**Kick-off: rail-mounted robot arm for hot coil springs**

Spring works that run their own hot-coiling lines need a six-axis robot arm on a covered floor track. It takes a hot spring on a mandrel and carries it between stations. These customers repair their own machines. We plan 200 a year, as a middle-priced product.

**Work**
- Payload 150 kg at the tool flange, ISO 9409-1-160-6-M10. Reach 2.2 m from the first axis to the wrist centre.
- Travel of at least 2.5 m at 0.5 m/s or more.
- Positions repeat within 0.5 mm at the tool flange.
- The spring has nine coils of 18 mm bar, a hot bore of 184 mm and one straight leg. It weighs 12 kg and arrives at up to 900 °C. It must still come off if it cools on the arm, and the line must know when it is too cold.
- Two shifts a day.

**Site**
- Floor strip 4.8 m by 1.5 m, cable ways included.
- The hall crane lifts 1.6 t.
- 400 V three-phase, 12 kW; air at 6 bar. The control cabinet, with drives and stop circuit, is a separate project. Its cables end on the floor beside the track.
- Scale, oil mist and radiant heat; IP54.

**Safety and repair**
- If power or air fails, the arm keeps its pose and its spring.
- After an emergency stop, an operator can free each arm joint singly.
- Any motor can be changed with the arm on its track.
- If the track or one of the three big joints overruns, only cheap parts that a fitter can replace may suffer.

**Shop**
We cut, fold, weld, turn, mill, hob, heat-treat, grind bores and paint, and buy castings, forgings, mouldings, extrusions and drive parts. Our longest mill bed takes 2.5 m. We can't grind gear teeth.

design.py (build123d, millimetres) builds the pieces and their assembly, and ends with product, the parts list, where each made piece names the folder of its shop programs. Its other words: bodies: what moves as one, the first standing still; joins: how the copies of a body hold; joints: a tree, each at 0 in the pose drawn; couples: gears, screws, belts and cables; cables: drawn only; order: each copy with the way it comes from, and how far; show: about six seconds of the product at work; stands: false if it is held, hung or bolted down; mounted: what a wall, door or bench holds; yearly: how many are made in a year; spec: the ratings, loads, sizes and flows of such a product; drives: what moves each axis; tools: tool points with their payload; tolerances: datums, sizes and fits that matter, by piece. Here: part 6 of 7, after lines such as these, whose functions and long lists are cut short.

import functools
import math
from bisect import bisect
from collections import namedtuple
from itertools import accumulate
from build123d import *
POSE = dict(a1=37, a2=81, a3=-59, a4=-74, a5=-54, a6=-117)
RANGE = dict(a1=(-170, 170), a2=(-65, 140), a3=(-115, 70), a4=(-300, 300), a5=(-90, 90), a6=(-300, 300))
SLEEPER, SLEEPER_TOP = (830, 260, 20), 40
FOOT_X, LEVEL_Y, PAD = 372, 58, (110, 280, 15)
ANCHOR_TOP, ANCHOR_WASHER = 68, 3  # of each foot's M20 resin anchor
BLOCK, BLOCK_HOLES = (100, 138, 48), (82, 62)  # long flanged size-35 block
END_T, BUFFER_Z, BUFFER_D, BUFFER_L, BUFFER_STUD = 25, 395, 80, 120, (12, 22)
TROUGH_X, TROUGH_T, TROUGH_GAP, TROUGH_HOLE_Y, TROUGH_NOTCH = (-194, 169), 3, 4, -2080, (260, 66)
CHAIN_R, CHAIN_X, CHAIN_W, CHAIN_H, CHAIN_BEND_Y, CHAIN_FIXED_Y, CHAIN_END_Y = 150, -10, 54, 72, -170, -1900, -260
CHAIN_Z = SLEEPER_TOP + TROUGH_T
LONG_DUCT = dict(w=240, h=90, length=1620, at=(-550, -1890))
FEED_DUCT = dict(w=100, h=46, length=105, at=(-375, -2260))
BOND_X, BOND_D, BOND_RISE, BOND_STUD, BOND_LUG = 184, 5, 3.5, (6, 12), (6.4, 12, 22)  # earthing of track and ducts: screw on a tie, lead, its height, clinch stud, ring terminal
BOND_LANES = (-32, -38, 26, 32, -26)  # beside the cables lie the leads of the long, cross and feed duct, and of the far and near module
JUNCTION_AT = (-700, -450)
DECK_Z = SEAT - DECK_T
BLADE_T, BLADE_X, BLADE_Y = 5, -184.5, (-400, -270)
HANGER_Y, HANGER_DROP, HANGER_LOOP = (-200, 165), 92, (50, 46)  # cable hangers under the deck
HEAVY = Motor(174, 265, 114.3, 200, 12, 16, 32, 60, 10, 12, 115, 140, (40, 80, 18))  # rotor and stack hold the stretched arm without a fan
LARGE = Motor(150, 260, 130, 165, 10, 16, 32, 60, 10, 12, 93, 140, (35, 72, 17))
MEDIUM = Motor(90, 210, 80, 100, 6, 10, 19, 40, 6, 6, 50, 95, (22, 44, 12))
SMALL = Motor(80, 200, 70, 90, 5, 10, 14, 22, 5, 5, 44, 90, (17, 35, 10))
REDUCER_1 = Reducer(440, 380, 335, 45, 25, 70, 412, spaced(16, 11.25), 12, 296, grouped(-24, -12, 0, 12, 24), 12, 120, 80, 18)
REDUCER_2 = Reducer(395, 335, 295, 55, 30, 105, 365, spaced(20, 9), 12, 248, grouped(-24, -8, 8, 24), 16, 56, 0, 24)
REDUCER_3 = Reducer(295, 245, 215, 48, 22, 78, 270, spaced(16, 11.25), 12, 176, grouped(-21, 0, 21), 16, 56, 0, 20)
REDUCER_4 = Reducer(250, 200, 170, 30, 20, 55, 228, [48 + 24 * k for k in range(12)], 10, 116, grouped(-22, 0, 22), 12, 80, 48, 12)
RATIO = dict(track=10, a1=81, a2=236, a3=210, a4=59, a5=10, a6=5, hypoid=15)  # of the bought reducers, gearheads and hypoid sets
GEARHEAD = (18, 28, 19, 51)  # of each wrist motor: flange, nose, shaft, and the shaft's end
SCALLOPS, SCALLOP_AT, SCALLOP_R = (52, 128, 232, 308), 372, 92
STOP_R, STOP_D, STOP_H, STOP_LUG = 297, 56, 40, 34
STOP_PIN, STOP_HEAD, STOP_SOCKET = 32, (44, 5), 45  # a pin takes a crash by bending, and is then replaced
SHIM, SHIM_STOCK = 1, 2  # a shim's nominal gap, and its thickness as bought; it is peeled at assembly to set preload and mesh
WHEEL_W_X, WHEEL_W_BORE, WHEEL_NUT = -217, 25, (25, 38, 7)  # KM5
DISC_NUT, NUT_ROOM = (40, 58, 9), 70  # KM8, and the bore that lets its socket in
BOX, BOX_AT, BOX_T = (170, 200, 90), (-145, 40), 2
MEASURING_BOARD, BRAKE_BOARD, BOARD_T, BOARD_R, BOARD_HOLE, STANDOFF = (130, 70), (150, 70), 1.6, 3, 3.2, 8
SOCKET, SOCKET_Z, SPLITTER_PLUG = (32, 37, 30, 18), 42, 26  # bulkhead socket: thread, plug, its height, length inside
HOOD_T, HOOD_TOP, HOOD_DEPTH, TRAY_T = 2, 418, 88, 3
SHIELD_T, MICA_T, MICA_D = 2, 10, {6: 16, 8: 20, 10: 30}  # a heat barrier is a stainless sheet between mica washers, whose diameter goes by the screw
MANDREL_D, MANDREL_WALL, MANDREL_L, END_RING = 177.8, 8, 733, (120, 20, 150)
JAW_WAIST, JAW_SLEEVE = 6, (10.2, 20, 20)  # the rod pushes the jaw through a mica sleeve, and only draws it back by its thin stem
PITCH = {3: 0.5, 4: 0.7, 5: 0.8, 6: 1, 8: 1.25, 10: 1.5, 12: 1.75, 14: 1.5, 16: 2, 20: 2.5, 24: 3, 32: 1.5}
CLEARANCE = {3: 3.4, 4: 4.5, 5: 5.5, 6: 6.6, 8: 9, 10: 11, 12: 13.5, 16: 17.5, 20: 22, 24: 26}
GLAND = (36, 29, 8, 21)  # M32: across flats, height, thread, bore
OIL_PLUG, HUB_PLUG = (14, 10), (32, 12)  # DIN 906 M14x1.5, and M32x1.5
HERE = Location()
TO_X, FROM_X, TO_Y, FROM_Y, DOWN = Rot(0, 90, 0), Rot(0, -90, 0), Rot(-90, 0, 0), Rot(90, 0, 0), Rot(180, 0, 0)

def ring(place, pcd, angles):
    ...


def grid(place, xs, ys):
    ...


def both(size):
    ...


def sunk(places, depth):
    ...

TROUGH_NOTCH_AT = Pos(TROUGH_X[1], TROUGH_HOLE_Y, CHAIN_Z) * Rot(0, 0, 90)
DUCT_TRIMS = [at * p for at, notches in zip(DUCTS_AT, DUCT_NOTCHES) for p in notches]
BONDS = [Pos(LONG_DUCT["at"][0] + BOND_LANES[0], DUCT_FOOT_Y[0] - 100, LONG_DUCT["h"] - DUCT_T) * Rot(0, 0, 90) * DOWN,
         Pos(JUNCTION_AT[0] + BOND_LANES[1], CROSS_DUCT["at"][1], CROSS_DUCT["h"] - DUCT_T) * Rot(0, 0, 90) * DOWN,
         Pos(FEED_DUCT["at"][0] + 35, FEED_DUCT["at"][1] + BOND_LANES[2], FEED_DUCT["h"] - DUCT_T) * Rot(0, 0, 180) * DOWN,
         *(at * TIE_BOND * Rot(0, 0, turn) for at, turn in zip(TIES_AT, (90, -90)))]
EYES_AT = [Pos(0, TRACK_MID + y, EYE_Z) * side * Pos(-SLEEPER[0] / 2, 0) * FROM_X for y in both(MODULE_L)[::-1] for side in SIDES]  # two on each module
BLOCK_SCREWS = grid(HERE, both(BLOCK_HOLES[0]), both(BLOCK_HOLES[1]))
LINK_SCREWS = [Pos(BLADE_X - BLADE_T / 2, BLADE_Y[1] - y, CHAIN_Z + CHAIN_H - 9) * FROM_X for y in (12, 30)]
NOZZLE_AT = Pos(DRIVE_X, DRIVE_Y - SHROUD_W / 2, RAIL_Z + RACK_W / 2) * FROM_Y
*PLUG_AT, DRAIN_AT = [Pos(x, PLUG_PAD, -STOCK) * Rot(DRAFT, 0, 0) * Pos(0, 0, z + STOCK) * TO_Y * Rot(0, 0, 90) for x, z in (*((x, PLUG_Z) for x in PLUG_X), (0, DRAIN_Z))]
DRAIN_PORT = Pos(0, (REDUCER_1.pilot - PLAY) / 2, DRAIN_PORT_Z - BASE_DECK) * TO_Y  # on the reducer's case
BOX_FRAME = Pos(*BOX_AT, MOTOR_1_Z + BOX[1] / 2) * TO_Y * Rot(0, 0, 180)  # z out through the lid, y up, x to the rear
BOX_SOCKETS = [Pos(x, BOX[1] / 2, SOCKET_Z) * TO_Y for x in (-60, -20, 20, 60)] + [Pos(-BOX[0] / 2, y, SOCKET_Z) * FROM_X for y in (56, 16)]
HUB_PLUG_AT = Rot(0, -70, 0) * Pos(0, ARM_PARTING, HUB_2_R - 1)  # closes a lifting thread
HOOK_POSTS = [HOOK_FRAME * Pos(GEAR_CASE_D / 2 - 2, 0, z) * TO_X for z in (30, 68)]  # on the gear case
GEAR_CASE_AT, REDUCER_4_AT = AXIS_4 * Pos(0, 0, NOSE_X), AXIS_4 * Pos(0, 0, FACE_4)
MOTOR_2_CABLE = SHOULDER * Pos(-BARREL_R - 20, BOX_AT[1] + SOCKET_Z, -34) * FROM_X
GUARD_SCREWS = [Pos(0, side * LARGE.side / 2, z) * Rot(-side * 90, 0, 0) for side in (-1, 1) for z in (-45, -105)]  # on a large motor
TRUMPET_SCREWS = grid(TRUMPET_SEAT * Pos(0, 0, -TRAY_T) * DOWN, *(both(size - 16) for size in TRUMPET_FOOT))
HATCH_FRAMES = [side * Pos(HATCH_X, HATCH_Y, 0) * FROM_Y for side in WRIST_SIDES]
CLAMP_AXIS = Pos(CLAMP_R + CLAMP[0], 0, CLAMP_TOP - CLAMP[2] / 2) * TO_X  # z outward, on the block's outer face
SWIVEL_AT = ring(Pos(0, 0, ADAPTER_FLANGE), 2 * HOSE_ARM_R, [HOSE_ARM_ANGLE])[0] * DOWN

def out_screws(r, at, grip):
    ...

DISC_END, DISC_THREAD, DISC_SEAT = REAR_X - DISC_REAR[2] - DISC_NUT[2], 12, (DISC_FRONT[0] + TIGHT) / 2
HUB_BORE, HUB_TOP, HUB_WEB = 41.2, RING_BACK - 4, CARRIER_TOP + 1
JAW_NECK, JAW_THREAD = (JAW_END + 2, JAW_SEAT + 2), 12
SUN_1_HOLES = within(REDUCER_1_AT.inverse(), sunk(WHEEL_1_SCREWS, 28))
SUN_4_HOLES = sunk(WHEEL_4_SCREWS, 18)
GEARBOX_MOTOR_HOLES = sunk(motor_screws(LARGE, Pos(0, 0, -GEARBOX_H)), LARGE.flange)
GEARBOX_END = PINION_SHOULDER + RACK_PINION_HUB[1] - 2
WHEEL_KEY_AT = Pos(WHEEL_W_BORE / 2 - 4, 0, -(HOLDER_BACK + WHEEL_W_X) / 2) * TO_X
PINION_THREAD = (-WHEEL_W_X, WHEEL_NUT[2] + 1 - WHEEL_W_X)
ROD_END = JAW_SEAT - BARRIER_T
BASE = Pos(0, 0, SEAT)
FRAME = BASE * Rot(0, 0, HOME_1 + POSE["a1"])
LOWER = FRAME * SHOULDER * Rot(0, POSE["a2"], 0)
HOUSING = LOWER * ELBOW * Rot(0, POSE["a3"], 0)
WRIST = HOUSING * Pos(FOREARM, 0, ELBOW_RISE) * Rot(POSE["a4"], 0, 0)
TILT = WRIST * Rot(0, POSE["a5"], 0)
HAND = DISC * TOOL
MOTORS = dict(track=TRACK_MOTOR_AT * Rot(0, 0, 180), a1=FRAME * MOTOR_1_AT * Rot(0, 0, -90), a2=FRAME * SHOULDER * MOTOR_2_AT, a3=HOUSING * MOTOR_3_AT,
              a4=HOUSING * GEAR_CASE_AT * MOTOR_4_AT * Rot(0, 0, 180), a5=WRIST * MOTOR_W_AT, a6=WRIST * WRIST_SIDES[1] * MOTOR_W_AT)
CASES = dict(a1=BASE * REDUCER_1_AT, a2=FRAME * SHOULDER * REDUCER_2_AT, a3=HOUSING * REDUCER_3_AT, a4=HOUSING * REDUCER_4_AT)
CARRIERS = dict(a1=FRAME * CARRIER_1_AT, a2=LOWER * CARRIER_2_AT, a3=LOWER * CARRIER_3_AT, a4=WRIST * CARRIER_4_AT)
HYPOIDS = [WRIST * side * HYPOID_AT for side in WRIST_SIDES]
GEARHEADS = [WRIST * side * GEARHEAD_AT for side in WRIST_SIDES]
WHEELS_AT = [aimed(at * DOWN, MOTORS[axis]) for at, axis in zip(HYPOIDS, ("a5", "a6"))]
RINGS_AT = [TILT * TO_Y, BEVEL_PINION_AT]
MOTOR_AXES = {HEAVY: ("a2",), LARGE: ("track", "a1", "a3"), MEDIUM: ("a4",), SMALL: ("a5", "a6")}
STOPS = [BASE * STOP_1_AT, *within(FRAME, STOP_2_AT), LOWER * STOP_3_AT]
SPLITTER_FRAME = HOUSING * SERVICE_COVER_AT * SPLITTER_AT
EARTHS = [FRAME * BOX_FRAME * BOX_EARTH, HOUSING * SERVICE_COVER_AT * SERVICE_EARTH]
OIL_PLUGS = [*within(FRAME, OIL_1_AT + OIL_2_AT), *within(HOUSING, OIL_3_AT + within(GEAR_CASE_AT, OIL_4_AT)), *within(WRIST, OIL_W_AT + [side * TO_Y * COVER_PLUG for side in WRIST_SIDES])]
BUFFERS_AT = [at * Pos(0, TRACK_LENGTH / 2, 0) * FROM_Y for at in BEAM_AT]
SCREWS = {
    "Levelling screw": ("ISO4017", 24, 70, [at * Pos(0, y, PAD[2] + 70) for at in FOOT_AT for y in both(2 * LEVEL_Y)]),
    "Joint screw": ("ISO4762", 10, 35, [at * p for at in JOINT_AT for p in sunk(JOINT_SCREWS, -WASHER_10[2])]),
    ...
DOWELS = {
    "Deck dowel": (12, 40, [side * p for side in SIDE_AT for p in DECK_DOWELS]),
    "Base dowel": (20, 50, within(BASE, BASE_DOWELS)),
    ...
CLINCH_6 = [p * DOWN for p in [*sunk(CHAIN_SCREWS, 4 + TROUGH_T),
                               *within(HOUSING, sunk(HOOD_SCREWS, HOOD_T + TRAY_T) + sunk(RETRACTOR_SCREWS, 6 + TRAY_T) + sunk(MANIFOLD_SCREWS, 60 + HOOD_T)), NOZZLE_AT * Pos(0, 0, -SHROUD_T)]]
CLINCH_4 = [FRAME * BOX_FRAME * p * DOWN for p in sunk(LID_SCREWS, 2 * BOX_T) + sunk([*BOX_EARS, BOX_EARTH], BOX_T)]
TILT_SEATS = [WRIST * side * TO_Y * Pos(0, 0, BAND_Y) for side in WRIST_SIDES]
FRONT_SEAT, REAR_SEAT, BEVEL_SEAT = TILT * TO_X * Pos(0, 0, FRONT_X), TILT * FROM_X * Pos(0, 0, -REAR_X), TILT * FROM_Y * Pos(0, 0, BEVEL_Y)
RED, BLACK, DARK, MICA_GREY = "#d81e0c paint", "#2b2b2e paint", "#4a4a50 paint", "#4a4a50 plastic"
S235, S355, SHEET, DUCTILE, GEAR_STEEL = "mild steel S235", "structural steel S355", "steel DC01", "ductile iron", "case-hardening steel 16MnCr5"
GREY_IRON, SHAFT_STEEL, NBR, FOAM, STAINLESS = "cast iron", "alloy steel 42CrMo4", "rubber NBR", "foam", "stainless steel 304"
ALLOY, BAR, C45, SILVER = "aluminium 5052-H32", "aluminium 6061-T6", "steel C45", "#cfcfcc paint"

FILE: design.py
MADE = {
    "Beam": (S355, SILVER), "Sleeper": (S235, SILVER), "End plate": (S355, SILVER), "Cover arm": (S235, SILVER), "Datum pad": (S235, SILVER), "Chain trough": (S235, SILVER),
    "Floor pad": (S235, "zinc steel"), "Rail cover": (ALLOY, "aluminium"), "Middle cover": (ALLOY, "aluminium"), "Calibration block": (S355, DARK),
    "Long duct": (SHEET, DARK), "Cross duct": (SHEET, DARK), "Feed duct": (SHEET, DARK), "Duct foot": (S235, BLACK),
    "Side frame": (DUCTILE, RED), "Carriage deck": (S355, RED), "Chain blade": (S235, RED),
    "Base": (DUCTILE, RED), "Frame": (DUCTILE, RED), "Breather dome": (BAR, RED), "Cable tube 1": (S355, "steel"), "Pinion 1": (SHAFT_STEEL, "steel"), "Centre gear 1": (SHAFT_STEEL, "steel"),
    "Board box": (SHEET, RED), "Box lid": (SHEET, RED), "Measuring board": ("FR4", "green plastic"), "Brake board": ("FR4", "green plastic"),
    "Lower arm": (DUCTILE, RED), "Shoulder cover": (S235, RED), "Elbow cover": (S235, RED),
    "Arm housing": (DUCTILE, RED), "Service cover": (S235, RED), "Motor guard": (SHEET, RED), "Gear case": (BAR, RED), "Cable tube 4": (S355, "steel"),
    "Pinion 4": (GEAR_STEEL, "steel"), "Centre gear 4": (GEAR_STEEL, "steel"), "Spacer": (BAR, "aluminium"), "Bracket post": (BAR, "aluminium"),
    "Retractor tray": (SHEET, RED), "Retractor hood": (SHEET, RED), "Hose bracket": (S235, RED),
    "Forearm": (DUCTILE, RED), "Hatch cover": (S235, RED), "Hose carrier": (S235, RED), "Motor plate": (BAR, RED), "Wrist fork": (DUCTILE, RED), "Wrist cover": (GREY_IRON, RED),
    "Pinion holder": (C45, "steel"), "Wrist wheel": (GEAR_STEEL, "steel"), "Wrist pinion": (GEAR_STEEL, "steel"), "Tilt housing": (DUCTILE, RED), "Bevel carrier": (C45, "steel"),
    "Ring hub": (SHAFT_STEEL, "steel"), "Turning disc": (SHAFT_STEEL, "steel"),
    "Tool adapter": (BAR, BLACK), "Face plate": (S355, "blackened steel"), "Mandrel flange": (S355, "blackened steel"), "Mandrel": (S355, "blackened steel"), "Mandrel end ring": (S355, "steel"),
    "Clamp block": (C45, "blackened steel"), "Clamp jaw": (STAINLESS, "stainless steel"), "Hose arm": (S235, RED), "Pinion guard": (SHEET, RED),
    **{f"{cover} gasket": (NBR, "black rubber") for cover in ("Shoulder", "Elbow", "Service", "Hatch")}, "Lid gasket": (FOAM, "black rubber"),
    "Rail pad": (S235, SILVER), "Lifting eye": (S355, BLACK), "Stop pin": (SHAFT_STEEL, RED), "Harness arm": (S235, RED), "Cone sleeve": (C45, "steel"),
    "Heat shield": (STAINLESS, "blackened steel"), "Cylinder barrier": (STAINLESS, "stainless steel"), "Harness plate": (S235, RED), "Harness post": (S235, RED),
    "Joint sleeper": (S235, SILVER), "Cross tie": (S235, SILVER), "Plain trough": (S235, SILVER), "End beam": (S355, SILVER), "End gusset": (S355, SILVER),
}


def female(places, size, depth):
    return [{"male": False, "d": size, "pitch": PITCH[size], "from": p.position, "to": (p * Pos(0, 0, -depth)).position} for p in places]


def stud(size, length, pitch=None):
    return [{"male": True, "d": size, "pitch": pitch or PITCH[size], "from": [0, 0, 0], "to": [0, 0, -length]}]


def bought(name, grams, finish="steel", material="steel", threads=()):
    return {"bought": name, "grams": grams, "finish": finish, "material": material, **({"threads": threads} if threads else {})}


PIECES = {name: {"folder": name.lower().replace(" ", "_"), "material": material, "finish": finish} for name, (material, finish) in MADE.items()}
PIECES |= {name: {"bought": f"{standard} M{size}x{length}"} for name, (standard, size, length, _) in SCREWS.items()}
PIECES |= {name: {"bought": f"ISO2338 {d}x{length}"} for name, (d, length, _) in DOWELS.items()}
PIECES["Sleeper"]["threads"] = PIECES["Joint sleeper"]["threads"] = female(grid(HERE, both(2 * FOOT_X), both(2 * LEVEL_Y)), 24, SLEEPER[2])
PIECES["Breather dome"]["threads"] = stud(20, 22)
PIECES["Levelling screw"]["finish"] = "zinc steel"
PIECES["Clamp jaw"]["threads"] = [{"male": True, "d": 10, "pitch": 1.5, "from": [0, 0, JAW_NECK[1]], "to": [0, 0, JAW_NECK[1] + JAW_THREAD]}]
PIECES["Turning disc"]["threads"] = [{"male": True, "d": 40, "pitch": 1.5, "from": [0, 0, DISC_END], "to": [0, 0, DISC_END + DISC_THREAD]}]
for m, size, name, grams in ((HEAVY, "Heavy", "AC servo motor 174 mm, 400 V, 45 Nm, 6 kW, with brake 24 V 60 Nm and resolver", (8200, 10200, 3000, 300, 11400, 370)),
                             (LARGE, "Large", "AC servo motor 150 mm, 400 V, 30 Nm, 6 kW, with brake 24 V 45 Nm and resolver", (6000, 8200, 2200, 300, 7800, 280)),
                             (MEDIUM, "Medium", "AC servo motor 90 mm, 400 V, 6 Nm, 2.4 kW, with brake 24 V 12 Nm and resolver", (1700, 2100, 700, 150, 1600, 70)),
                             (SMALL, "Small", "AC servo motor 80 mm, 400 V, 4 Nm, 1.5 kW, with brake 24 V 6 Nm and resolver", (1200, 1500, 500, 120, 1100, 30))):
    holes = {"housing": female(GUARD_SCREWS, 6, 10.5) * (m == LARGE), "rotor": female([Pos(0, 0, m.end)], m.end_screw, 2.4 * m.end_screw)}
    for (part, finish), mass in zip((("housing", DARK), ("stator", "copper"), ("brake", "blackened steel"), ("resolver", "black plastic"), ("rotor", "steel"), ("bearing", "steel")), grams):
        PIECES[f"{size} motor {part}"] = bought(name, mass, finish, "aluminium" if part == "housing" else "steel", holes.get(part))
    PIECES[f"{size} motor O-ring"] = bought(name, 4, "black rubber", "rubber FKM")
SEALS = {"seal": 0.5, "O-ring": 0.03}  # grams a millimetre of the carrier
REDUCER_SEALS = {1: {**SEALS, "tube seal": 0.2, "rear seal": 0.2}, 2: SEALS, 3: SEALS, 4: {**SEALS, "tube seal": 0.2}}
for k, r, name, sun, grams in ((1, REDUCER_1, "hollow cycloidal reducer with a drain port, size 320C", "sun", (22000, 32000, 16000, 1800, 5500)), (2, REDUCER_2, "cycloidal reducer, size 700", "input gear", (28000, 44000, 24000, 2500, 800)),
                               (3, REDUCER_3, "cycloidal reducer, size 380", "input gear", (9500, 17500, 8000, 1300, 2000)), (4, REDUCER_4, "hollow cycloidal reducer, size 100C", "sun", (5900, 6800, 2300, 650, 2000))):
    name = f"{name}, {RATIO[f'a{k}']}:1, with angular-contact main bearings"
    PIECES[f"Reducer {k} case"] = bought(name, grams[0], RED, threads=female([p * DOWN for p in ring(HERE, r.case_pcd, r.case_angles)], 12, r.flange) * (k == 1) + female([DRAIN_PORT], 8, 10) * (k == 1))
    PIECES[f"Reducer {k} carrier"] = bought(name, grams[1], threads=female(out_screws(r, HERE, 0), r.out_screw, 1.8 * r.out_screw) * (k > 1))
    PIECES[f"Reducer {k} cycloid stage"] = bought(name, grams[2], "blackened steel")
    PIECES[f"Reducer {k} main bearing"] = bought(name, grams[3])
    PIECES |= {f"Reducer {k} {seal}": bought(name, share * r.carrier, "black rubber", "rubber FKM") for seal, share in REDUCER_SEALS[k].items()}
    PIECES[f"Reducer {k} {sun}"] = bought(name, grams[4], threads={1: female(SUN_1_HOLES, 8, 20), 4: female(SUN_4_HOLES, 6, 15)}.get(k))
for piece, name, grams in (("Tilt", "angular-contact ball bearing 71836 C, 15 degrees, 180x225x22", 1900), ("Pinion", "steep-angle taper roller bearing 32206 B, 30x62x21.25", 300), ("Bevel", "matched pair of taper roller bearings 32910 DB, 50x72x34", 420),
                           ("Front disc", "taper roller bearing 32910, 50x72x15", 190), ("Rear disc", "taper roller bearing 32908, 40x62x15", 160)):
    PIECES[f"{piece} bearing inner ring"], PIECES[f"{piece} bearing outer ring"] = bought(name, 0.4 * grams), bought(name, 0.6 * grams)
GEARBOX, GUIDE, CHAIN = "planetary gearbox 10:1, 800 Nm, long output bearing, splined output shaft", "profile rail guide, size 35, long flanged block with wipers and lubrication pack", "energy chain 46 x 62 inside, bend radius 150"
HYPOID, BEVELS = "hypoid reducer set, 15:1, ring 208, offset 40, hardened and lapped", "bevel gear pair, module 6, 16 and 20 teeth, splined, case-hardened and lapped"
CLAMP_CYLINDER = "compact pneumatic cylinder, 63 bore, 10 stroke, closed by its spring with 1100 N, opened by 6 bar, with a jaw sensor and heat-proof seals"
for k in (5, 6):
    PIECES |= {f"Gearhead {k} {part}": bought(f"planetary gearbox {RATIO[f'a{k}']}:1, 40 Nm, 80 Nm peak, for an 80 mm motor", grams, threads=female([Pos(0, 0, GEARHEAD[3])], 6, 14.4) * (part == "output"))
               for part, grams in (("case", 850), ("output", 300), ("sun", 60))}
PIECES |= {
    **{name: {"bought": standard, "finish": "zinc steel"} for name, standard in (("Levelling nut", "ISO4032 M24"), ("Anchor nut", "ISO4032 M20"), ("Anchor washer", "ISO7089 M20"))},
    "Adapter washer": {"bought": "ISO7089 M10"}, "Joint washer": {"bought": "ISO7089 M10"},
    "Base washer": {"bought": "ISO7089 M24"}, "Clinch nut M6": {"bought": "CLINCH M6"}, "Clinch nut M4": {"bought": "CLINCH M4"}, "Standoff": {"bought": f"STANDOFF M3x{STANDOFF + BOX_T}"},
    "Rail": bought(GUIDE, 24900), "Guide block": bought(GUIDE, 2060, threads=female(sunk(BLOCK_SCREWS, -BLOCK[2]), 10, 18)),
    "Rack": bought("rack, module 3, 29 x 29 x 3000, hardened and ground", 16800),
    "Rack pinion": bought("pinion, module 3, 24 teeth, case-hardened, flanks ground to quality 6, splined for its gearbox", 730),
    "Track buffer": bought("cellular polyurethane buffer 80 x 120, M12", 450, "black rubber", "TPU", stud(*BUFFER_STUD)),
    "Stop buffer": bought("polyurethane spring sleeve 32 x 56 x 35, 92 Shore A", 70, "#d81e0c plastic", "TPU"),
    "Anchor": bought("resin anchor rod M20", 170, "zinc steel", threads=[{"male": True, "d": 20, "pitch": PITCH[20], "from": [0, 0, 0], "to": [0, 0, ANCHOR_TOP]}]),
    "Cable hanger": bought("cable hanger M8 with a hinged, rubber-lined loop 50 x 46", 160, "zinc steel", threads=stud(8, 14)),
    **{name: bought(f"twin cable clamp in two halves, 20 and {d} mm", 35, "black plastic", "PP") for name, d in (("Cable clamp", 14), ("Signal cable clamp", 10))},
    "Drain fitting": bought("push-in fitting M8 for 6 mm tube", 12, "brass", "brass", stud(8, 7)), "Drain cock": bought("oil drain cock M12 with a cap and a socket for 6 mm tube", 70, "brass", "brass", stud(12, 14)),
    "Energy chain": bought(CHAIN, 4200, "black plastic", "PA6-GF30"), "Chain end link": bought("steel end bracket of an energy chain", 420, "zinc steel", threads=female(sunk(LINK_SCREWS, BLADE_T), 5, 14)),
    "Junction box": bought("floor junction box IP65 with five sockets for the controller's cables, an earth bar and a coupling for air", 5000, BLACK),
    "Lubricator": bought("automatic grease lubricator, 250 cm3, M12", 600, "grey plastic", "PA6", stud(12, 14)),
    "Grease nozzle": bought("grease nozzle M6 with a push-in socket for 4 mm tube", 12, "brass", "brass", stud(6, 12)),
    "Oil plug": bought("taper screw plug DIN 906 M14x1.5", 9, "zinc steel", threads=stud(*OIL_PLUG)), "Hub plug": bought("blanking plug M32x1.5", 10, "black plastic", "PA6", stud(*HUB_PLUG)),
    "Earth lug": bought("ring terminal M4 with a captive serrated washer, 2.5 mm2", 0.9, "brass", "copper"),
    "Track earth lug": bought("ring terminal M6 with a captive serrated washer, 6 mm2", 4, "brass", "copper"), "Earth stud": {"bought": "STUD M{}x{}".format(*BOND_STUD)}, "Earth nut": {"bought": "ISO4032 M6"},
    "Duct trim": bought("self-adhesive edge trim for 2 mm sheet", 7, "black rubber", "rubber EPDM"), "Trough trim": bought("self-adhesive edge trim for 3 mm sheet", 17, "black rubber", "rubber EPDM"),
    "Corner seal": bought("polyurethane seam sealer", 2, RED, "TPU"), "Button membrane": bought("self-adhesive polyester membrane strip 126 x 20 with finger guards", 8, "black plastic", "PET"),
    "Cover O-ring": bought("O-ring 225x2.5", 7, "black rubber", "rubber FKM"), "Gearhead O-ring": bought("O-ring 72x2.5", 2, "black rubber", "rubber FKM"),
    **{f"{seat} shim": bought(f"laminated peel shim {size}, {SHIM_STOCK} thick in leaves of 0.05, peeled to its gap", grams)
       for seat, size, grams in (("Holder", "72x78", 12), ("Ring gear", "90x136", 60), ("Tilt", "212x225", 33), ("Disc", "40x50", 6), ("Cone", "30x38", 3), ("Bevel", "50x58", 5), ("Joint", "90x76", 49))},
    "Track gearbox case": bought(GEARBOX, 15000, DARK, threads=female(GEARBOX_MOTOR_HOLES, 10, 18)),
    "Track gearbox output": bought(GEARBOX, 5500, threads=female([Pos(0, 0, GEARBOX_END)], 12, 28.8)), "Track gearbox sun": bought(GEARBOX, 600),
    "Base plug": bought("keyed angled plug with its socket, M32, 630 V 63 A; the socket's insert clips in from behind", 420, "zinc steel", "zinc", stud(32, 14)),
    "Process plug": bought("keyed angled hybrid plug with its socket, M32: 6 mm air passage to 10 bar, and contacts for 24 V 5 A", 420, "zinc steel", "zinc", stud(32, 14)),
    "Battery": bought("lithium battery pack 10.8 V 2.4 Ah with protection, for the revolution counters", 75, "blue plastic", "ABS"),
    "Box socket": bought("keyed bulkhead socket M32 with its plug, crimp contacts, 630 V 63 A, IP67", 130, "zinc steel", "zinc", stud(SOCKET[0], SOCKET[3])),
    "Socket ring": bought("ring nut M32 of a bulkhead socket", 12, "zinc steel", "brass", female([HERE], SOCKET[0], 5)),
    "Harness splitter": bought("moulded harness splitter with five keyed sockets and their plugs, 630 V 63 A, IP67", 520, "grey plastic", "PA6 V0"),
    "Cable gland": bought("cable gland M32x1.5 with a clamping cage, for 13 to 21 mm", 45, "grey plastic", "PA6", stud(32, GLAND[2])),
    "Large conduit fitting": bought("conduit fitting, 42 mm, M32", 70, "black plastic", "PA6", stud(32, 12)),
    "Small conduit fitting": bought("split flange fitting for 28 mm two-part conduit, IP54", 45, "black plastic", "PA6"),
    "Split cable gland": bought("split flange cable gland with strain relief, for 20 mm, IP54", 50, "grey plastic", "PA6"), "Split grommet": bought("split grommet, 40 mm hole, 14 mm cable", 35, "black rubber", "rubber NBR"),
    "Hose retractor": bought("spring hose retractor, 300 travel, with its saddle and hose clamp", 2600, "aluminium", "aluminium"), "Manifold": bought("air and signal manifold", 900, "aluminium", "aluminium"),
    "Hose guide": bought("split sliding trumpet for a 38 mm hose, on a foot with four M6 brass inserts", 95, "#d81e0c plastic", "PA6", female(sunk(TRUMPET_SCREWS, TRAY_T), 6, 12)),
    "Hypoid pinion": bought(HYPOID, 850, threads=[{"male": True, "d": WHEEL_NUT[0], "pitch": 1.5, "from": [0, 0, PINION_THREAD[0] - 1], "to": [0, 0, PINION_THREAD[1]]}]), "Hypoid ring gear": bought(HYPOID, 3600),
    "Bevel pinion": bought(BEVELS, 1700, threads=female([Pos(0, 0, HUB_TOP - 1)], 12, 28.8)), "Bevel gear": bought(BEVELS, 1300), "Wheel key": bought("parallel key DIN 6885 B 8x7x22", 10),
    **{name: bought(f"bearing lock nut KM{size // 5}, M{size}x1.5", grams, threads=[{"male": False, "d": size, "pitch": 1.5, "from": [0, 0, 0], "to": [0, 0, height]}])
       for name, (size, _, height), grams in (("Lock nut, thread lock", DISC_NUT, 85), ("Wheel nut, thread lock", WHEEL_NUT, 28))},
    "End cap": bought("sealing end cap 70 x 4", 30, "black rubber", "rubber NBR"),
    "Tilt seal": bought("radial lip seal 200x225x6", 90, "black rubber", "rubber FKM"), "Disc seal": bought("radial lip seal 55x72x8", 22, "black rubber", "rubber FKM"),
    "Large end washer": bought("shaft end washer 13x48x5, hardened", 65), "Small end washer": bought("shaft end washer 6.4x28x3, hardened", 14),
    **{name: bought(f"phlogopite mica washer {CLEARANCE[size]}x{MICA_D[size]}x{MICA_T}, for 700 C", grams, MICA_GREY, "mica")
       for name, size, grams in (("Mandrel insulator", 10, 13), ("Pyrometer insulator", 6, 3.6), ("Block barrier", 8, 5.4), ("Cylinder insulator", 8, 5.4))},
    "Jaw insulator": bought("phlogopite mica spacer {}x{}x{}, for 700 C".format(*JAW_SLEEVE), 10, MICA_GREY, "mica"),
    "Clamp cylinder body": bought(CLAMP_CYLINDER, 1300, BLACK, "aluminium"), "Clamp cylinder piston": bought(CLAMP_CYLINDER, 200, threads=female([Pos(0, 0, ROD_END + 4) * DOWN], 10, 13)),
    "Clamp valve": bought("3/2 solenoid valve 24 V 2 W, venting when off, with signal module, in a heat shield", 1100, "#77747a paint", "aluminium"),
    "Pyrometer": bought("infrared pyrometer 24 V, 500 to 1200 C, on an angled foot", 450, BLACK, "stainless steel 304"), "Hose swivel": bought("ball swivel clamp for a 38 mm hose, M12", 380, "aluminium", "aluminium", stud(12, 8)),
    "Hot spring": {**bought("hot-wound coil spring, the work", 12000, "#e8653c paint"), "prop": True},
}


def copies(name, first=1, last=None):
    """Names of a piece's copies: all of a screw's or dowel's, else the first, or from first to last."""
    table = SCREWS.get(name) or DOWELS.get(name)
    return [f"{name}-{k}" for k in range(first, (last or (len(table[-1]) if table else first)) + 1)]


def way(frame, x=0, y=0, z=0):
    return (frame * Pos(x, y, z)).position - frame.position


BODIES = {"track": []}


def put(at, travel, **bodies):
    """A step of the order: the copies, each in its body, come down the z axis of at."""
    for name, members in bodies.items():
        BODIES.setdefault(name, []).extend(c for c in members if not c.startswith("@"))
    return {"put": [c for members in bodies.values() for c in members], "from": way(at, z=1), "travel": travel}


def screwed(body_name, name, first=1, last=None, depth=30, sideways=None):
    """Screws come down a way of that depth, and before that from the side, if they can't come straight."""
    _, _, length, places = SCREWS[name]
    step = put(places[first - 1], length + depth, **{body_name: copies(name, first, last)})
    return {**step, "path": [step["from"] * step["travel"], sideways]} if sideways else step


def group(name, *steps):
    return {"group": name, "steps": list(steps)}


def motor_unit(axis, on, travel):
    m = next(m for m, axes in MOTOR_AXES.items() if axis in axes)
    size, k = {HEAVY: "Heavy", LARGE: "Large", MEDIUM: "Medium", SMALL: "Small"}[m], MOTOR_AXES[m].index(axis) + 1
    fixed = [f"{size} motor {part}-{k}" for part in ("housing", "stator", "brake", "resolver", "O-ring")] + copies(f"{size} motor bearing", 2 * k - 1, 2 * k)
    return put(MOTORS[axis] * DOWN, travel, **{on: fixed, f"{axis}_rotor": [f"{size} motor rotor-{k}"]})


def reducer_unit(k, frame, case, carrier, sun=None):
    parts = {case: [f"Reducer {k} case-1", *copies(f"Reducer {k} main bearing", 1, 2)], carrier: [f"Reducer {k} carrier-1", f"Reducer {k} cycloid stage-1"]}
    for seal in REDUCER_SEALS[k]:
        parts[carrier if seal == "tube seal" or (seal, k) == ("O-ring", 1) else case].append(f"Reducer {k} {seal}-1")
    return put(frame, 330, **parts, **({sun: [f"Reducer {k} sun-1"]} if sun else {}))


def geared_motor(k, m, on, *screws):
    """Motor 2 or 3 with its input gear, which goes into the reducer from behind."""
    axis, rotor = f"a{k}", f"a{k}_rotor"
    return [group(f"motor {k}", motor_unit(axis, on, 10), put(MOTORS[axis], 70, **{rotor: [f"Reducer {k} input gear-1"]}), screwed(rotor, f"Input gear {k} screw, thread lock", depth=80)),
            put(MOTORS[axis] * DOWN, 300, **{on: [f"@motor {k}"]}), screwed(on, *screws, m.length)]


def oil_plugs(body_name, first, last):
    return [put(OIL_PLUGS[k - 1], 15, **{body_name: [f"Oil plug-{k}"]}) for k in range(first, last + 1)]


def earthed(body_name, k):
    return [put(EARTHS[k - 1], 20, **{body_name: [f"Earth lug-{k}"]}), screwed(body_name, "Earth screw", k, k)]


def bearing_unit(name, k, frame, inner, outer):
    return put(frame, 90, **{inner: [f"{name} bearing inner ring-{k}"], outer: [f"{name} bearing outer ring-{k}"]})


def pinion_cartridge(k, axis):
    at, shaft = HYPOIDS[k - 1], f"{axis}_pinion"
    return [group(f"{axis} cartridge", put(at, 60, forearm=[f"Pinion holder-{k}"]), put(at, 70, forearm=[f"Holder shim-{k}"]), bearing_unit("Pinion", 2 * k, at, shaft, "forearm"), put(at, 120, **{shaft: [f"Hypoid pinion-{k}"]}),
                  put(at * DOWN, 80, **{shaft: [f"Cone sleeve-{k}"]}), put(at * DOWN, 70, **{shaft: [f"Cone shim-{k}"]}), bearing_unit("Pinion", 2 * k - 1, at * DOWN, shaft, "forearm"),
                  put(WHEELS_AT[k - 1] * WHEEL_KEY_AT, 10, **{shaft: [f"Wheel key-{k}"]})),
            put(at * DOWN, 200, forearm=[f"@{axis} cartridge"]), screwed("forearm", "Holder screw, thread lock", 3 * k - 2, 3 * k, 50),
            put(at * DOWN, 80, **{shaft: [f"Wrist wheel-{k}"]}), put(at * DOWN, 60, **{shaft: [f"Wheel nut, thread lock-{k}"]})]


def wrist_motor(k, axis):
    at, head, shaft = GEARHEADS[k - 1], f"Gearhead {k + 4}", f"{axis}_output"
    return [put(at * DOWN, 70, forearm=[f"Gearhead O-ring-{k}"]), put(at * DOWN, 70, forearm=[f"{head} case-1"], **{shaft: [f"{head} output-1"], f"{axis}_rotor": [f"{head} sun-1"]}),
            motor_unit(axis, "forearm", 60), screwed("forearm", "Wrist motor screw, thread lock", 4 * k - 3, 4 * k),
            put(at, 40, **{shaft: [f"Wrist pinion-{k}"]}), put(at, 20, **{shaft: [f"Small end washer-{k + 1}"]}), screwed(shaft, "Small end screw, thread lock", k + 1, k + 1)]


def stop(body_name, k):
    return [put(STOPS[k - 1], 20, **{body_name: [f"Stop buffer-{k}"]}), put(STOPS[k - 1], STOP_SOCKET + STOP_H + 5, **{body_name: [f"Stop pin-{k}"]})]


def clocked(body_name, k):
    """The dowel is pressed in on the bench, with the back of the reducer's carrier on the anvil."""
    return put(CARRIERS[f"a{k}"], 20, **{body_name: [f"Carrier dowel-{k}"]})


def arm_reducer(k, on):
    """Reducer 2 or 3, whose carrier takes the lower arm."""
    at = CASES[f"a{k}"]
    return [group(f"reducer {k}", reducer_unit(k, at, on, "lower_arm"), clocked("lower_arm", k)), put(at, 330, **{on: [f"@reducer {k}"]}), screwed(on, f"Case {k} screw")]


def hatch(k):
    return [*(put(WRIST * HATCH_FRAMES[k - 1], 20, forearm=[f"Hatch {part}-{k}"]) for part in ("gasket", "cover")), screwed("forearm", "Hatch screw", 4 * k - 3, 4 * k)]


def trimmed(at, name):
    return put(at * FROM_Y, 12, track=[name])


def track_module(k, floor, arms, *more):
    """One half of the track, as it is welded."""
    end = BUFFERS_AT[k - 1] * DOWN
    return group(f"module {k}", put(HERE, 30, track=[*copies("Sleeper", 2 * k - 1, 2 * k), f"Cross tie-{k}"]), put(HERE, 120, track=[f"Beam-{k}", f"Beam-{k + 2}"]), put(HERE, 40, track=[f"Datum pad-{k}", f"Rail pad-{k}"]),
                 put(end, 40, track=[f"End plate-{k}"]), put(end, 40, track=[f"End beam-{k}"]), put(end, 130, track=copies("End gusset", 2 * k - 1, 2 * k)),
                 *floor, put(HERE, 200, track=[*(f"Cover arm-{n}" for n in arms), *more]),
                 *(put(EYES_AT[n - 1], 30, track=[f"Lifting eye-{n}"]) for n in (2 * k - 1, 2 * k)))


def bonded_duct(k, name, *steps):
    return group(name.lower(), put(HERE, 10, track=[f"{name}-1"]), *steps, put(HERE, 15, track=[f"Earth stud-{k}"]), *(put(DOWN, 15, track=[f"{part}-{k}"]) for part in ("Track earth lug", "Earth nut")))


BOXED, SHOULDER_AXIS, FORWARD = FRAME * BOX_FRAME, CASES["a2"], WRIST * TO_X
ORDER = [
    put(HERE, 30, track=copies("Anchor", 1, 10)), put(HERE, 80, track=copies("Floor pad", 1, 10)),
    group("ladder", put(HERE, 30, track=["Joint sleeper-1"]), put(HERE, 200, track=["Cover arm-3", "Cover arm-6"]), put(HERE, 20, track=copies("Joint shim", 1, 4)),
          track_module(1, [put(HERE, 450, track=["Plain trough-1"])], (1, 2, 4)), {**put(HERE, 0, track=["@module 1"]), "path": [[0, 0, 2], [0, 200, 0]]},
          track_module(2, [group("trough", put(HERE, 10, track=["Chain trough-1"]), put(DOWN, 10, track=copies("Clinch nut M6", 1, 2))), put(HERE, 450, track=["@trough"])], (5, 7, 8), "Calibration block-1"),
          {**put(HERE, 0, track=["@module 2"]), "path": [[0, 0, 2], [0, -300, 0]]}, put(DOWN, 10, track=copies("Joint washer", 1, 16)), screwed("track", "Joint screw"),
          trimmed(TROUGH_NOTCH_AT, "Trough trim-1"), put(HERE, 20, track=copies("Track earth lug", 4, 5)), screwed("track", "Track earth screw"),
          put(HERE, 110, track=copies("Levelling nut", 1, 20)), screwed("track", "Levelling screw")),
    put(HERE, 100, track=["@ladder"]), put(HERE, 40, track=copies("Anchor washer", 1, 10)), put(HERE, 40, track=copies("Anchor nut", 1, 10)),
    put(HERE, 40, track=copies("Rail", 1, 2)), screwed("track", "Rail screw"),
    put(HERE, 40, track=["Rack-1"]), screwed("track", "Rack screw"),
    put(FROM_Y, 3800, carriage=copies("Guide block", 1, 4)), put(HERE, 60, carriage=copies("Side frame", 1, 2)), screwed("carriage", "Block screw"),
    put(HERE, 170, track=copies("Rail cover", 1, 2)), screwed("track", "Rail cover screw", 1, 8), screwed("track", "Rail cover screw", 9),
    {**put(HERE, 200, track=["Energy chain-1"]), "in_place": "threaded"}, screwed("track", "Chain screw"),
    put(HERE, 60, track=copies("Middle cover", 1, 4)), screwed("track", "Middle cover screw"),
    group("deck", put(HERE, 60, carriage=["Carriage deck-1"]), put(DOWN, 40, carriage=["Chain blade-1"]), screwed("carriage", "Blade screw, thread lock"), put(TO_X, 60, carriage=["Chain end link-1"]), screwed("carriage", "End link screw"),
          put(DOWN, 30, carriage=copies("Cable hanger", 1, 2))),
    put(FROM_Y, 40, track=["Track buffer-1"]), put(TO_Y, 40, track=["Track buffer-2"]),
    put(HERE, 40, carriage=copies("Deck dowel")), put(HERE, 420, carriage=["@deck"]), screwed("carriage", "Deck screw"),
    group("track drive", put(HERE, 60, carriage=["Track gearbox case-1"], pinion=["Track gearbox output-1"], track_rotor=["Track gearbox sun-1"]),
          put(DOWN, 60, pinion=["Rack pinion-1"]), put(DOWN, 20, pinion=["Large end washer-1"]), screwed("pinion", "Large end screw, thread lock", 1, 1)),
    put(HERE, 320, carriage=["@track drive"]), screwed("carriage", "Gearbox screw"), motor_unit("track", "carriage", 80), screwed("carriage", "Large motor screw", 1, 4, LARGE.length),
    bonded_duct(1, "Long duct", put(HERE, 100, track=copies("Duct foot", 1, 4)), trimmed(DUCT_TRIMS[0], "Duct trim-1")), put(HERE, 100, track=["@long duct"]),
    bonded_duct(2, "Cross duct", *(trimmed(DUCT_TRIMS[k], f"Duct trim-{k + 1}") for k in (1, 2))), put(HERE, 100, track=["@cross duct"]),
    bonded_duct(3, "Feed duct"), put(HERE, 100, track=["@feed duct"]), put(HERE, 100, track=["Junction box-1"]),
    group("waist", put(HERE, 10, frame=["Frame-1"]),
          group("reducer 1", reducer_unit(1, HERE, "carriage", "frame", "a1_sun"), put(HERE, 60, a1_sun=["Centre gear 1-1"]), screwed("a1_sun", "Centre gear 1 screw, thread lock"), clocked("frame", 1)),
          put(DOWN, 120, frame=["@reducer 1"]), screwed("frame", "Carrier 1 screw"), put(HERE, 240, frame=["Cable tube 1-1"]), put(DOWN, 150, carriage=["Base-1"]), screwed("carriage", "Case 1 screw"),
          put(TO_Y, 15, carriage=["Drain fitting-1"]), put(DOWN, 20, carriage=copies("Bracket post", 3, 4)), put(DOWN, 20, carriage=["Harness plate-1"]), screwed("carriage", "Bracket screw", 3),
          put(DOWN, 20, carriage=["Cable clamp-3", "Signal cable clamp-1"]), screwed("carriage", "Cable clamp screw, thread lock", 3)),
    put(HERE, 50, carriage=copies("Base dowel")), put(HERE, 60, carriage=["@waist"]),

    *({**put(HERE, 0, carriage=copies("Base washer", 2 * k + 1, 2 * k + 2)), "path": [[0, 0, 30], way(Rot(0, 0, angle), x=120)]} for k, angle in enumerate(SCALLOPS)),
    *(screwed("carriage", "Base bolt", 2 * k + 1, 2 * k + 2, sideways=way(Rot(0, 0, angle), x=120)) for k, angle in enumerate(SCALLOPS)),
    *(put(BASE * at, 30, carriage=[name]) for at, name in zip([*PLUG_AT, DRAIN_AT], [*copies("Base plug", 1, 3), "Process plug-1", "Drain cock-1"])), *stop("carriage", 1),
    put(HERE, 30, carriage=["Lubricator-1"]),
    group("pinion guard", put(HERE, 10, carriage=["Pinion guard-1"]), put(CLINCH_6[10], 10, carriage=["Clinch nut M6-11"]), put(NOZZLE_AT, 30, carriage=["Grease nozzle-1"])),
    put(TO_X, 200, carriage=["@pinion guard"]), screwed("carriage", "Pinion guard screw"),
    group("motor 1", motor_unit("a1", "frame", 10), put(DOWN, 70, a1_rotor=["Pinion 1-1"]), put(DOWN, 20, a1_rotor=["Large end washer-2"]), screwed("a1_rotor", "Large end screw, thread lock", 2, 2)),
    put(HERE, 120, frame=["@motor 1"]), screwed("frame", "Large motor screw", 5, 8, LARGE.length),
    *arm_reducer(2, "frame"), *oil_plugs("frame", 1, 5),
    *geared_motor(2, HEAVY, "frame", "Heavy motor screw", 1, 4), put(HERE, 40, frame=["Breather dome-1"]), put(FRAME * MOTOR_2_CABLE, 30, frame=["Split grommet-1"]),
    *stop("frame", 2), *stop("frame", 3),
    put(SHOULDER_AXIS, 150, lower_arm=["Lower arm-1"]), screwed("lower_arm", "Carrier 2 screw"), *stop("lower_arm", 4), put(LOWER * HUB_PLUG_AT, 20, lower_arm=["Hub plug-1"]),
    group("elbow", put(HERE, 10, housing=["Arm housing-1"]), *arm_reducer(3, "housing"),
          *geared_motor(3, LARGE, "housing", "Large motor screw", 9, 12), put(MOTORS["a3"] * DOWN, 300, housing=["Motor guard-1"]), screwed("housing", "Guard screw", 1, 2), screwed("housing", "Guard screw", 3),
          group("gear case", put(HERE, 10, housing=["Gear case-1"]), put(CASES["a4"] * DOWN, 170, housing=["Cable tube 4-1"]), motor_unit("a4", "housing", 60), screwed("housing", "Motor 4 screw"),
                put(CASES["a4"], 100, a4_rotor=["Pinion 4-1"]), put(CASES["a4"], 70, a4_rotor=["Small end washer-1"]), screwed("a4_rotor", "Small end screw, thread lock", 1, 1)),
          put(CASES["a4"], 30, housing=copies("Gear case dowel")), put(CASES["a4"], 260, housing=["@gear case"]),
          group("reducer 4", reducer_unit(4, HERE, "housing", "forearm", "a4_sun"), clocked("forearm", 4), put(CASES["a4"] * DOWN, 40, a4_sun=["Centre gear 4-1"]), screwed("a4_sun", "Centre gear 4 screw, thread lock")),
          put(CASES["a4"], 150, housing=["@reducer 4"]), screwed("housing", "Case 4 screw"), *oil_plugs("housing", 6, 9)),
    put(CASES["a3"] * DOWN, 80, housing=["@elbow"]), screwed("lower_arm", "Carrier 3 screw"),
    put(FORWARD, 40, forearm=["Forearm-1"]), screwed("forearm", "Carrier 4 screw", depth=280),
    group("wrist", put(HERE, 10, forearm=["Wrist fork-1"]),
          group("tilt", put(HERE, 10, tilt=["Tilt housing-1"]), bearing_unit("Front disc", 1, FRONT_SEAT, "tool", "tilt"), put(FRONT_SEAT, 60, tilt=["Disc seal-1"])), put(TILT * TO_Y, 220, tilt=["@tilt"]),
          put(WRIST * TO_Y, 90, forearm=["Tilt seal-1"]), put(WRIST * FROM_Y, 90, forearm=["Tilt seal-2"]),
          bearing_unit("Tilt", 1, WRIST * TO_Y, "tilt", "forearm"), bearing_unit("Tilt", 2, WRIST * FROM_Y, "tilt", "forearm"),
          {**put(TILT * FROM_Y, 0, tool=["Bevel gear-1"]), "path": [way(TILT, x=20), way(TILT, y=-200)]},
          put(FRONT_SEAT, 240, tool=["Turning disc-1"]),
          put(REAR_SEAT, 60, tool=["Disc shim-1"]), bearing_unit("Rear disc", 1, REAR_SEAT, "tool", "tilt"), put(REAR_SEAT, 60, tool=["Lock nut, thread lock-1"]), put(REAR_SEAT, 50, tilt=["End cap-1"]),
          group("bevel", put(HERE, 10, tilt=["Bevel carrier-1"]), bearing_unit("Bevel", 1, BEVEL_SEAT * DOWN, "a6_ring", "tilt"), put(BEVEL_SEAT * DOWN, 30, a6_ring=["Bevel shim-1"]), put(BEVEL_SEAT * DOWN, 90, a6_ring=["Bevel pinion-1"])),
          put(BEVEL_SEAT, 120, tilt=["@bevel"]), screwed("tilt", "Bevel carrier screw, thread lock"),
          put(BEVEL_SEAT, 50, a6_ring=["Ring hub-1"]), put(BEVEL_SEAT, 20, a6_ring=["Large end washer-3"]), screwed("a6_ring", "Large end screw, thread lock", 3, 3),
          put(RINGS_AT[0], 40, tilt=["Ring gear shim-1"]), put(RINGS_AT[1], 40, a6_ring=["Ring gear shim-2"]),
          put(RINGS_AT[0], 40, tilt=["Hypoid ring gear-1"]), screwed("tilt", "Ring gear screw, thread lock", 1, 8), put(RINGS_AT[1], 40, a6_ring=["Hypoid ring gear-2"]), screwed("a6_ring", "Ring gear screw, thread lock", 9),
          *(put(at, 70, forearm=[f"Tilt shim-{k}", f"Cover O-ring-{k}"]) for k, at in enumerate(TILT_SEATS, 1)),
          put(WRIST * TO_Y, 70, forearm=["Wrist cover-1"]), screwed("forearm", "Wrist cover screw", 1, 8), put(WRIST * FROM_Y, 70, forearm=["Wrist cover-2"]), screwed("forearm", "Wrist cover screw", 9),
          *pinion_cartridge(1, "a5"), *pinion_cartridge(2, "a6"), *oil_plugs("forearm", 10, 13)),
    group("wrist motors", put(HERE, 10, forearm=["Motor plate-1"]), *wrist_motor(1, "a5"), *wrist_motor(2, "a6")),
    put(FORWARD, 30, forearm=copies("Wrist dowel")), put(FORWARD, 240, forearm=["@wrist motors"]), put(FORWARD, 80, forearm=["@wrist"]),
    screwed("forearm", "Wrist screw", 1, 4, 15, way(WRIST, z=100)), screwed("forearm", "Wrist screw", 5, 8, 15, way(WRIST, z=-100)),
    *hatch(1), *hatch(2),
    group("box", put(HERE, 10, frame=["Board box-1"]), *(put(CLINCH_4[k], 10, frame=[f"Clinch nut M4-{k + 1}"]) for k in range(7)), put(BOXED * DOWN, 20, frame=copies("Standoff", 1, 6)),
          *(put(BOXED * at * turn, 25, frame=[f"{name}-{k}"]) for k, at in enumerate(BOX_SOCKETS, 1) for name, turn in (("Box socket", HERE), ("Socket ring", DOWN))),
          {**put(BOXED, 100, frame=copies("Corner seal", 1, 4)), "in_place": "poured"}, *earthed("frame", 1)),
    put(BOXED, 120, frame=["@box"]), screwed("frame", "Box foot screw"),
    put(BOXED, 100, frame=["Measuring board-1", "Battery-1"]), screwed("frame", "Board screw", 1, 6), screwed("frame", "Ear screw", 1, 2),
    group("lid", put(HERE, 10, frame=["Box lid-1"]), put(BOXED, 20, frame=copies("Standoff", 7, 12)), put(BOXED * DOWN, 40, frame=["Brake board-1"]), screwed("frame", "Board screw", 7),
          put(BOXED * DOWN, 40, frame=["Lid gasket-1"]), put(BOXED, 10, frame=["Button membrane-1"])),
    put(BOXED, 50, frame=["@lid"]), screwed("frame", "Lid screw", 1, 2), screwed("frame", "Lid screw", 3),
    put(HERE, 20, frame=["Harness arm-1"]), put(HERE, 20, frame=["Harness post-1"]), screwed("frame", "Harness arm screw"), put(HERE, 20, frame=copies("Cable clamp", 1, 2)), screwed("frame", "Cable clamp screw, thread lock", 1, 2),
    *(put(FRAME * TO_Y, 20, frame=[name]) for name in ("Cable clamp-4", "Signal cable clamp-2")), screwed("frame", "Clamp stack screw, thread lock"),
    put(SHOULDER_AXIS, 20, lower_arm=["Shoulder gasket-1", "Elbow gasket-1"]), put(SHOULDER_AXIS, 20, lower_arm=["Shoulder cover-1", "Elbow cover-1"]), screwed("lower_arm", "Hub cover screw"),
    put(SHOULDER_AXIS, 30, lower_arm=["Cable gland-1", "Split cable gland-1", "Large conduit fitting-1", "Small conduit fitting-1"]), screwed("lower_arm", "Split fitting screw, thread lock", 1, 4),
    group("service cover", put(HERE, 10, housing=["Service cover-1"]), put(SPLITTER_FRAME, 45, housing=["Harness splitter-1"]), screwed("housing", "Ear screw", 3), *earthed("housing", 2)),
    put(HOUSING * TO_Y, 20, housing=["Service gasket-1"]), put(HOUSING * TO_Y, 60, housing=["@service cover"]), screwed("housing", "Service cover screw"),
    put(CASES["a3"], 30, housing=[*copies("Bracket post", 1, 2), "Small conduit fitting-2"]), screwed("housing", "Split fitting screw, thread lock", 5),
    put(CASES["a3"], 20, housing=["Hose bracket-1"]), screwed("housing", "Bracket screw", 1, 2), put(CASES["a3"], 30, housing=["Large conduit fitting-2"]),
    *(put(HOUSING * GEAR_CASE_AT * HOOK_POSTS[0], 20, housing=names) for names in (copies("Spacer", 5, 6), ["Hose carrier-1"])), screwed("housing", "Hose carrier screw"),
    group("tray", put(HERE, 10, housing=["Retractor tray-1"]), *(put(CLINCH_6[k], 10, housing=[f"Clinch nut M6-{k + 1}"]) for k in range(2, 8)),
          put(HOUSING, 60, housing=["Hose guide-1"]), screwed("housing", "Hose guide screw, thread lock")),
    put(HOUSING, 20, housing=copies("Spacer", 1, 4)), put(HOUSING, 30, housing=["@tray"]), screwed("housing", "Tray screw"), put(HOUSING, 60, housing=["Hose retractor-1"]), screwed("housing", "Retractor screw"),
    group("hood", put(HERE, 10, housing=["Retractor hood-1"]), put(CLINCH_6[8], 10, housing=copies("Clinch nut M6", 9, 10)), put(HOUSING * FROM_X, 20, housing=["Manifold-1"]), screwed("housing", "Manifold screw")),
    put(HOUSING, 100, housing=["@hood"]), *(screwed("housing", "Hood screw, thread lock", k, k) for k in range(1, 5)),
    put(HAND, 30, tool=copies("Tool dowel")), put(HAND, 30, tool=["Tool adapter-1"]), put(HAND, 20, tool=copies("Adapter washer", 1, 6)), screwed("tool", "Adapter screw"),
    put(HAND, 20, tool=["Hose arm-1"]), screwed("tool", "Hose arm screw, thread lock"), put(HAND * SWIVEL_AT, 15, tool=["Hose swivel-1"]),
    group("face plate", put(HERE, 10, tool=["Face plate-1"]), put(HAND * DOWN, 20, tool=copies("Block barrier", 1, 2)), put(HAND * DOWN, 20, tool=["Clamp block-1", "Clamp valve-1"]), screwed("tool", "Clamp block screw"), screwed("tool", "Valve screw"),
          group("cylinder", put(HERE, 10, tool=["Clamp cylinder body-1"], jaw=["Clamp cylinder piston-1"]), *(put(HAND * CLAMP_AXIS * DOWN, 45, jaw=[name]) for name in ("Jaw insulator-1", "Clamp jaw-1"))),
          *(put(HAND * CLAMP_AXIS, 20, tool=layer) for layer in (copies("Cylinder insulator", 1, 4), ["Cylinder barrier-1"], copies("Cylinder insulator", 5, 8))),
          put(HAND * CLAMP_AXIS, 60, tool=["@cylinder"]), screwed("tool", "Cylinder screw")),
    put(HAND, 40, tool=["@face plate"]), screwed("tool", "Face plate screw"),
    *(put(HAND, 20, tool=layer) for layer in (copies("Mandrel insulator", 1, 6) + copies("Pyrometer insulator", 1, 2), ["Heat shield-1"], copies("Mandrel insulator", 7, 12) + copies("Pyrometer insulator", 3, 4))),
    group("mandrel", put(HERE, 10, tool=["Mandrel flange-1"]), put(HAND, 20, tool=["Mandrel-1"]), put(HAND, 20, tool=["Mandrel end ring-1"])),
    put(HAND, 30, tool=["@mandrel"]), screwed("tool", "Mandrel screw", depth=MANDREL_L),
    put(HAND, MANDREL_L + 30, tool=["Pyrometer-1"]), screwed("tool", "Pyrometer screw", depth=MANDREL_L), put(HAND, 900, tool=["Hot spring-1"]),
]

JOINS = [["Calibration block-1", "Beam-2", "weld"], *([f"Lifting eye-{k}", f"Sleeper-{s}", "weld"] for k, s in enumerate((2, 2, 3, 3), 1))]  # MAG fillet welds
for k, floor in enumerate(("Plain trough-1", "Chain trough-1"), 1):
    beams, bearers, end = (f"Beam-{k}", f"Beam-{k + 2}"), (*copies("Sleeper", 2 * k - 1, 2 * k), f"Cross tie-{k}"), (f"End plate-{k}", f"End beam-{k}")
    JOINS += [[piece, bearer, "weld"] for piece in (*beams, floor) for bearer in bearers] + [[f"{name}-{k}", beam, "weld"] for name, beam in zip(("Datum pad", "Rail pad"), beams)]
    JOINS += [[beam, end[0], "weld"] for beam in (*beams, end[1])] + [[gusset, piece, "weld"] for gusset in copies("End gusset", 2 * k - 1, 2 * k) for piece in end]
JOINS += [[f"Cover arm-{k}", f"Sleeper-{s}" if s else "Joint sleeper-1", "weld"] for k, s in enumerate((2, 1, 0, 2, 3, 0, 4, 3), 1)]
JOINS += [[f"Earth stud-{k}", f"{name} duct-1", "press"] for k, name in enumerate(("Long", "Cross", "Feed"), 1)]
JOINS += [[f"Duct trim-{k}", f"{name} duct-1", "glue"] for k, name in enumerate(("Long", "Cross", "Cross"), 1)] + [["Trough trim-1", "Chain trough-1", "glue"]]
JOINS += [[foot, "Long duct-1", "weld"] for foot in copies("Duct foot", 1, 4)] + [["Mandrel-1", end, "weld"] for end in ("Mandrel flange-1", "Mandrel end ring-1")]
JOINS += [[nut, sheet, "press"] for nut, sheet in zip(copies("Clinch nut M6", 1, 11), ["Chain trough-1"] * 2 + ["Retractor tray-1"] * 6 + ["Retractor hood-1"] * 2 + ["Pinion guard-1"])]
JOINS += [[c, "Board box-1", "press"] for c in copies("Clinch nut M4", 1, 7) + copies("Standoff", 1, 6)] + [[c, "Box lid-1", "press"] for c in copies("Standoff", 7, 12)]
JOINS += [[pin, seat, "glue"] for pin, seat in zip(copies("Stop pin", 1, 4), ("Base-1", "Frame-1", "Frame-1", "Lower arm-1"))]  # anaerobic retaining compound
JOINS += [[pin, seat, "press"] for name, seats in (("Deck dowel", ["Side frame-1"] * 2 + ["Side frame-2"] * 2), ("Base dowel", ["Carriage deck-1"] * 2), ("Gear case dowel", ["Arm housing-1"] * 2),
                                                   ("Wrist dowel", ["Forearm-1"] * 2), ("Tool dowel", ["Turning disc-1"]), ("Carrier dowel", [f"Reducer {k} carrier-1" for k in range(1, 5)]))
          for pin, seat in zip(copies(name), seats)]
JOINS += [[a, b, "press"] for a, b in (("Disc seal-1", "Tilt housing-1"), ("End cap-1", "Tilt housing-1"), ("Split grommet-1", "Frame-1"),
                                       ("Front disc bearing outer ring-1", "Tilt housing-1"), ("Front disc bearing inner ring-1", "Turning disc-1"), ("Rear disc bearing outer ring-1", "Tilt housing-1"),
                                       ("Bevel bearing outer ring-1", "Bevel carrier-1"), ("Bevel bearing inner ring-1", "Bevel pinion-1"))]
JOINS += [["Cable tube 1-1", "Frame-1", "glue"], ["Cable tube 4-1", "Gear case-1", "glue"]]  # anaerobic retaining compound
JOINS += [[c, "Board box-1", "glue"] for c in copies("Corner seal", 1, 4)] + [[c, "Box lid-1", "glue"] for c in ("Lid gasket-1", "Button membrane-1")]
for k in (1, 2):
    JOINS += [[f"Tilt seal-{k}", "Wrist fork-1", "press"], [f"Tilt bearing inner ring-{k}", "Tilt housing-1", "press"], [f"Tilt bearing outer ring-{k}", "Wrist fork-1", "press"]]
    JOINS += [[f"Pinion bearing {ring_name} ring-{n}", f"{seat}-{k}", "press"] for n in (2 * k - 1, 2 * k) for ring_name, seat in (("inner", "Hypoid pinion"), ("outer", "Pinion holder"))]


def hinge(name, on, moves, frame, axis=None):
    limits = {"range": [end - POSE[axis] for end in RANGE[axis]]} if axis else {}
    return {"name": name, "type": "hinge", "on": on, "moves": moves, "at": frame.position, "axis": way(frame, z=1), **limits}


def geared(follows, drive, ratio, between, unit=False):
    return {"follows": follows, "drive": drive, "ratio": ratio, "between": between, **({"unit": True} if unit else {})}


def drive(joint, size, k, rated, peak, speed, **more):
    return {"joint": joint, "by": [f"{size} motor stator-{k}", f"{size} motor rotor-{k}"], "rated": rated, "peak": peak, "speed": speed, "brake": True, **more}


def tied(body_name, frame, d, *corners, radius=0):
    """A stretch of cable that is tied to one link: straight between the corners and bent round them."""
    corners = [(frame * Pos(c)).position for c in corners]
    stops = [(corners[0], (corners[1] - corners[0]).normalized())]
    for a, b, c in zip(corners, corners[1:], corners[2:]):
        into, out = (b - a).normalized(), (c - b).normalized()
        reach = (radius or CABLE_BEND * d) * math.tan(math.radians(into.get_angle(out) / 2))
        arc = Edge.make_tangent_arc(b - into * reach, into, b + out * reach)
        stops += [(arc @ t, arc % t) for t in (0, 0.5, 1) if (arc @ t - stops[-1][0]).length > d / 2]
    if (corners[-1] - stops[-1][0]).length < d / 2:
        stops.pop()
    return [[body_name, *stop] for stop in (*stops, (corners[-1], (corners[-1] - corners[-2]).normalized()))]


def held(body_name, frame, point, heading):
    return [[body_name, (frame * Pos(point)).position, way(frame, *heading).normalized()]]


def cable(d, *stretches, finish="black rubber"):
    """Between two stretches the cable hangs free."""
    return {"d": d, "finish": finish, "through": [stop for stretch in stretches for stop in stretch]}


def lead(body_name, frame, d, *corners, finish="black rubber"):
    return cable(d, tied(body_name, frame, d, *corners), finish=finish)


def duct_way(u, z):
    """Corners from the junction box to the feed duct, u beside the middle of the bundle."""
    box, long = JUNCTION_AT[0] + u, LONG_DUCT["at"][0] + u
    return [(box, JUNCTION_AT[1] - 150, z), (box, -790 + 0.4 * u, z), (long, -940 + 0.4 * u, z), (long, FEED_DUCT["at"][1] + u, z)]


def track_cable(d, u, v, rise, *end):
    """From the junction box through the ducts and the energy chain, and up behind the base; u and v are its place in the bundle."""
    floor, level, under = 11 + v, CHAIN_Z + 21 + v, DECK_Z - 80 - 20 * bool(v)
    fixed, moving = CHAIN_X + CHAIN_R - u, CHAIN_X - CHAIN_R + u
    feed, bend, blade = FEED_DUCT["at"][1] + u, CHAIN_BEND_Y + CHAIN_R - u, BLADE_Y[0] + v
    return cable(d, tied("track", HERE, d, *duct_way(u, floor), (fixed, feed, floor), (fixed, TROUGH_HOLE_Y - 65, floor), (fixed, TROUGH_HOLE_Y + 70, level), (fixed, CHAIN_FIXED_Y + 20, level)),
                 tied("carriage", HERE, d, (fixed, CHAIN_BEND_Y - 60, level), (fixed, bend, level), (moving, bend, level), (moving, CHAIN_END_Y + 30, level), radius=CHAIN_R - u),
                 tied("carriage", HERE, d, (moving, CHAIN_END_Y - 30, level), (moving, blade, level), (moving, blade, under), (moving, HANGER_Y[1] + 45, under), (rise.X, rise.Y, under), rise, *end))


def earth_lead(k, corners, climb, *more):
    """From the junction box's earth bar round so many corners of the ducts, on along the floor, and up to its lug over the length climb."""
    end, top, foot = (on(HERE, BONDS[k], (BOND_LUG[2] + x, 0, BOND_RISE)) for x in (0, 12, 12 + climb))
    floor = [*duct_way(BOND_LANES[k], BOND_RISE)[:corners], *((x, y, BOND_RISE) for x, y in more)]
    start, foot = (Vector(p.X, p.Y, BOND_RISE) for p in (foot + way(BONDS[k], x=12), foot))
    return cable(BOND_D, tied("track", HERE, BOND_D, *floor, start, radius=CABLE_BEND * 20 - 16), tied("track", HERE, BOND_D, start, foot, top, end)[1:], finish=EARTH_GREEN)
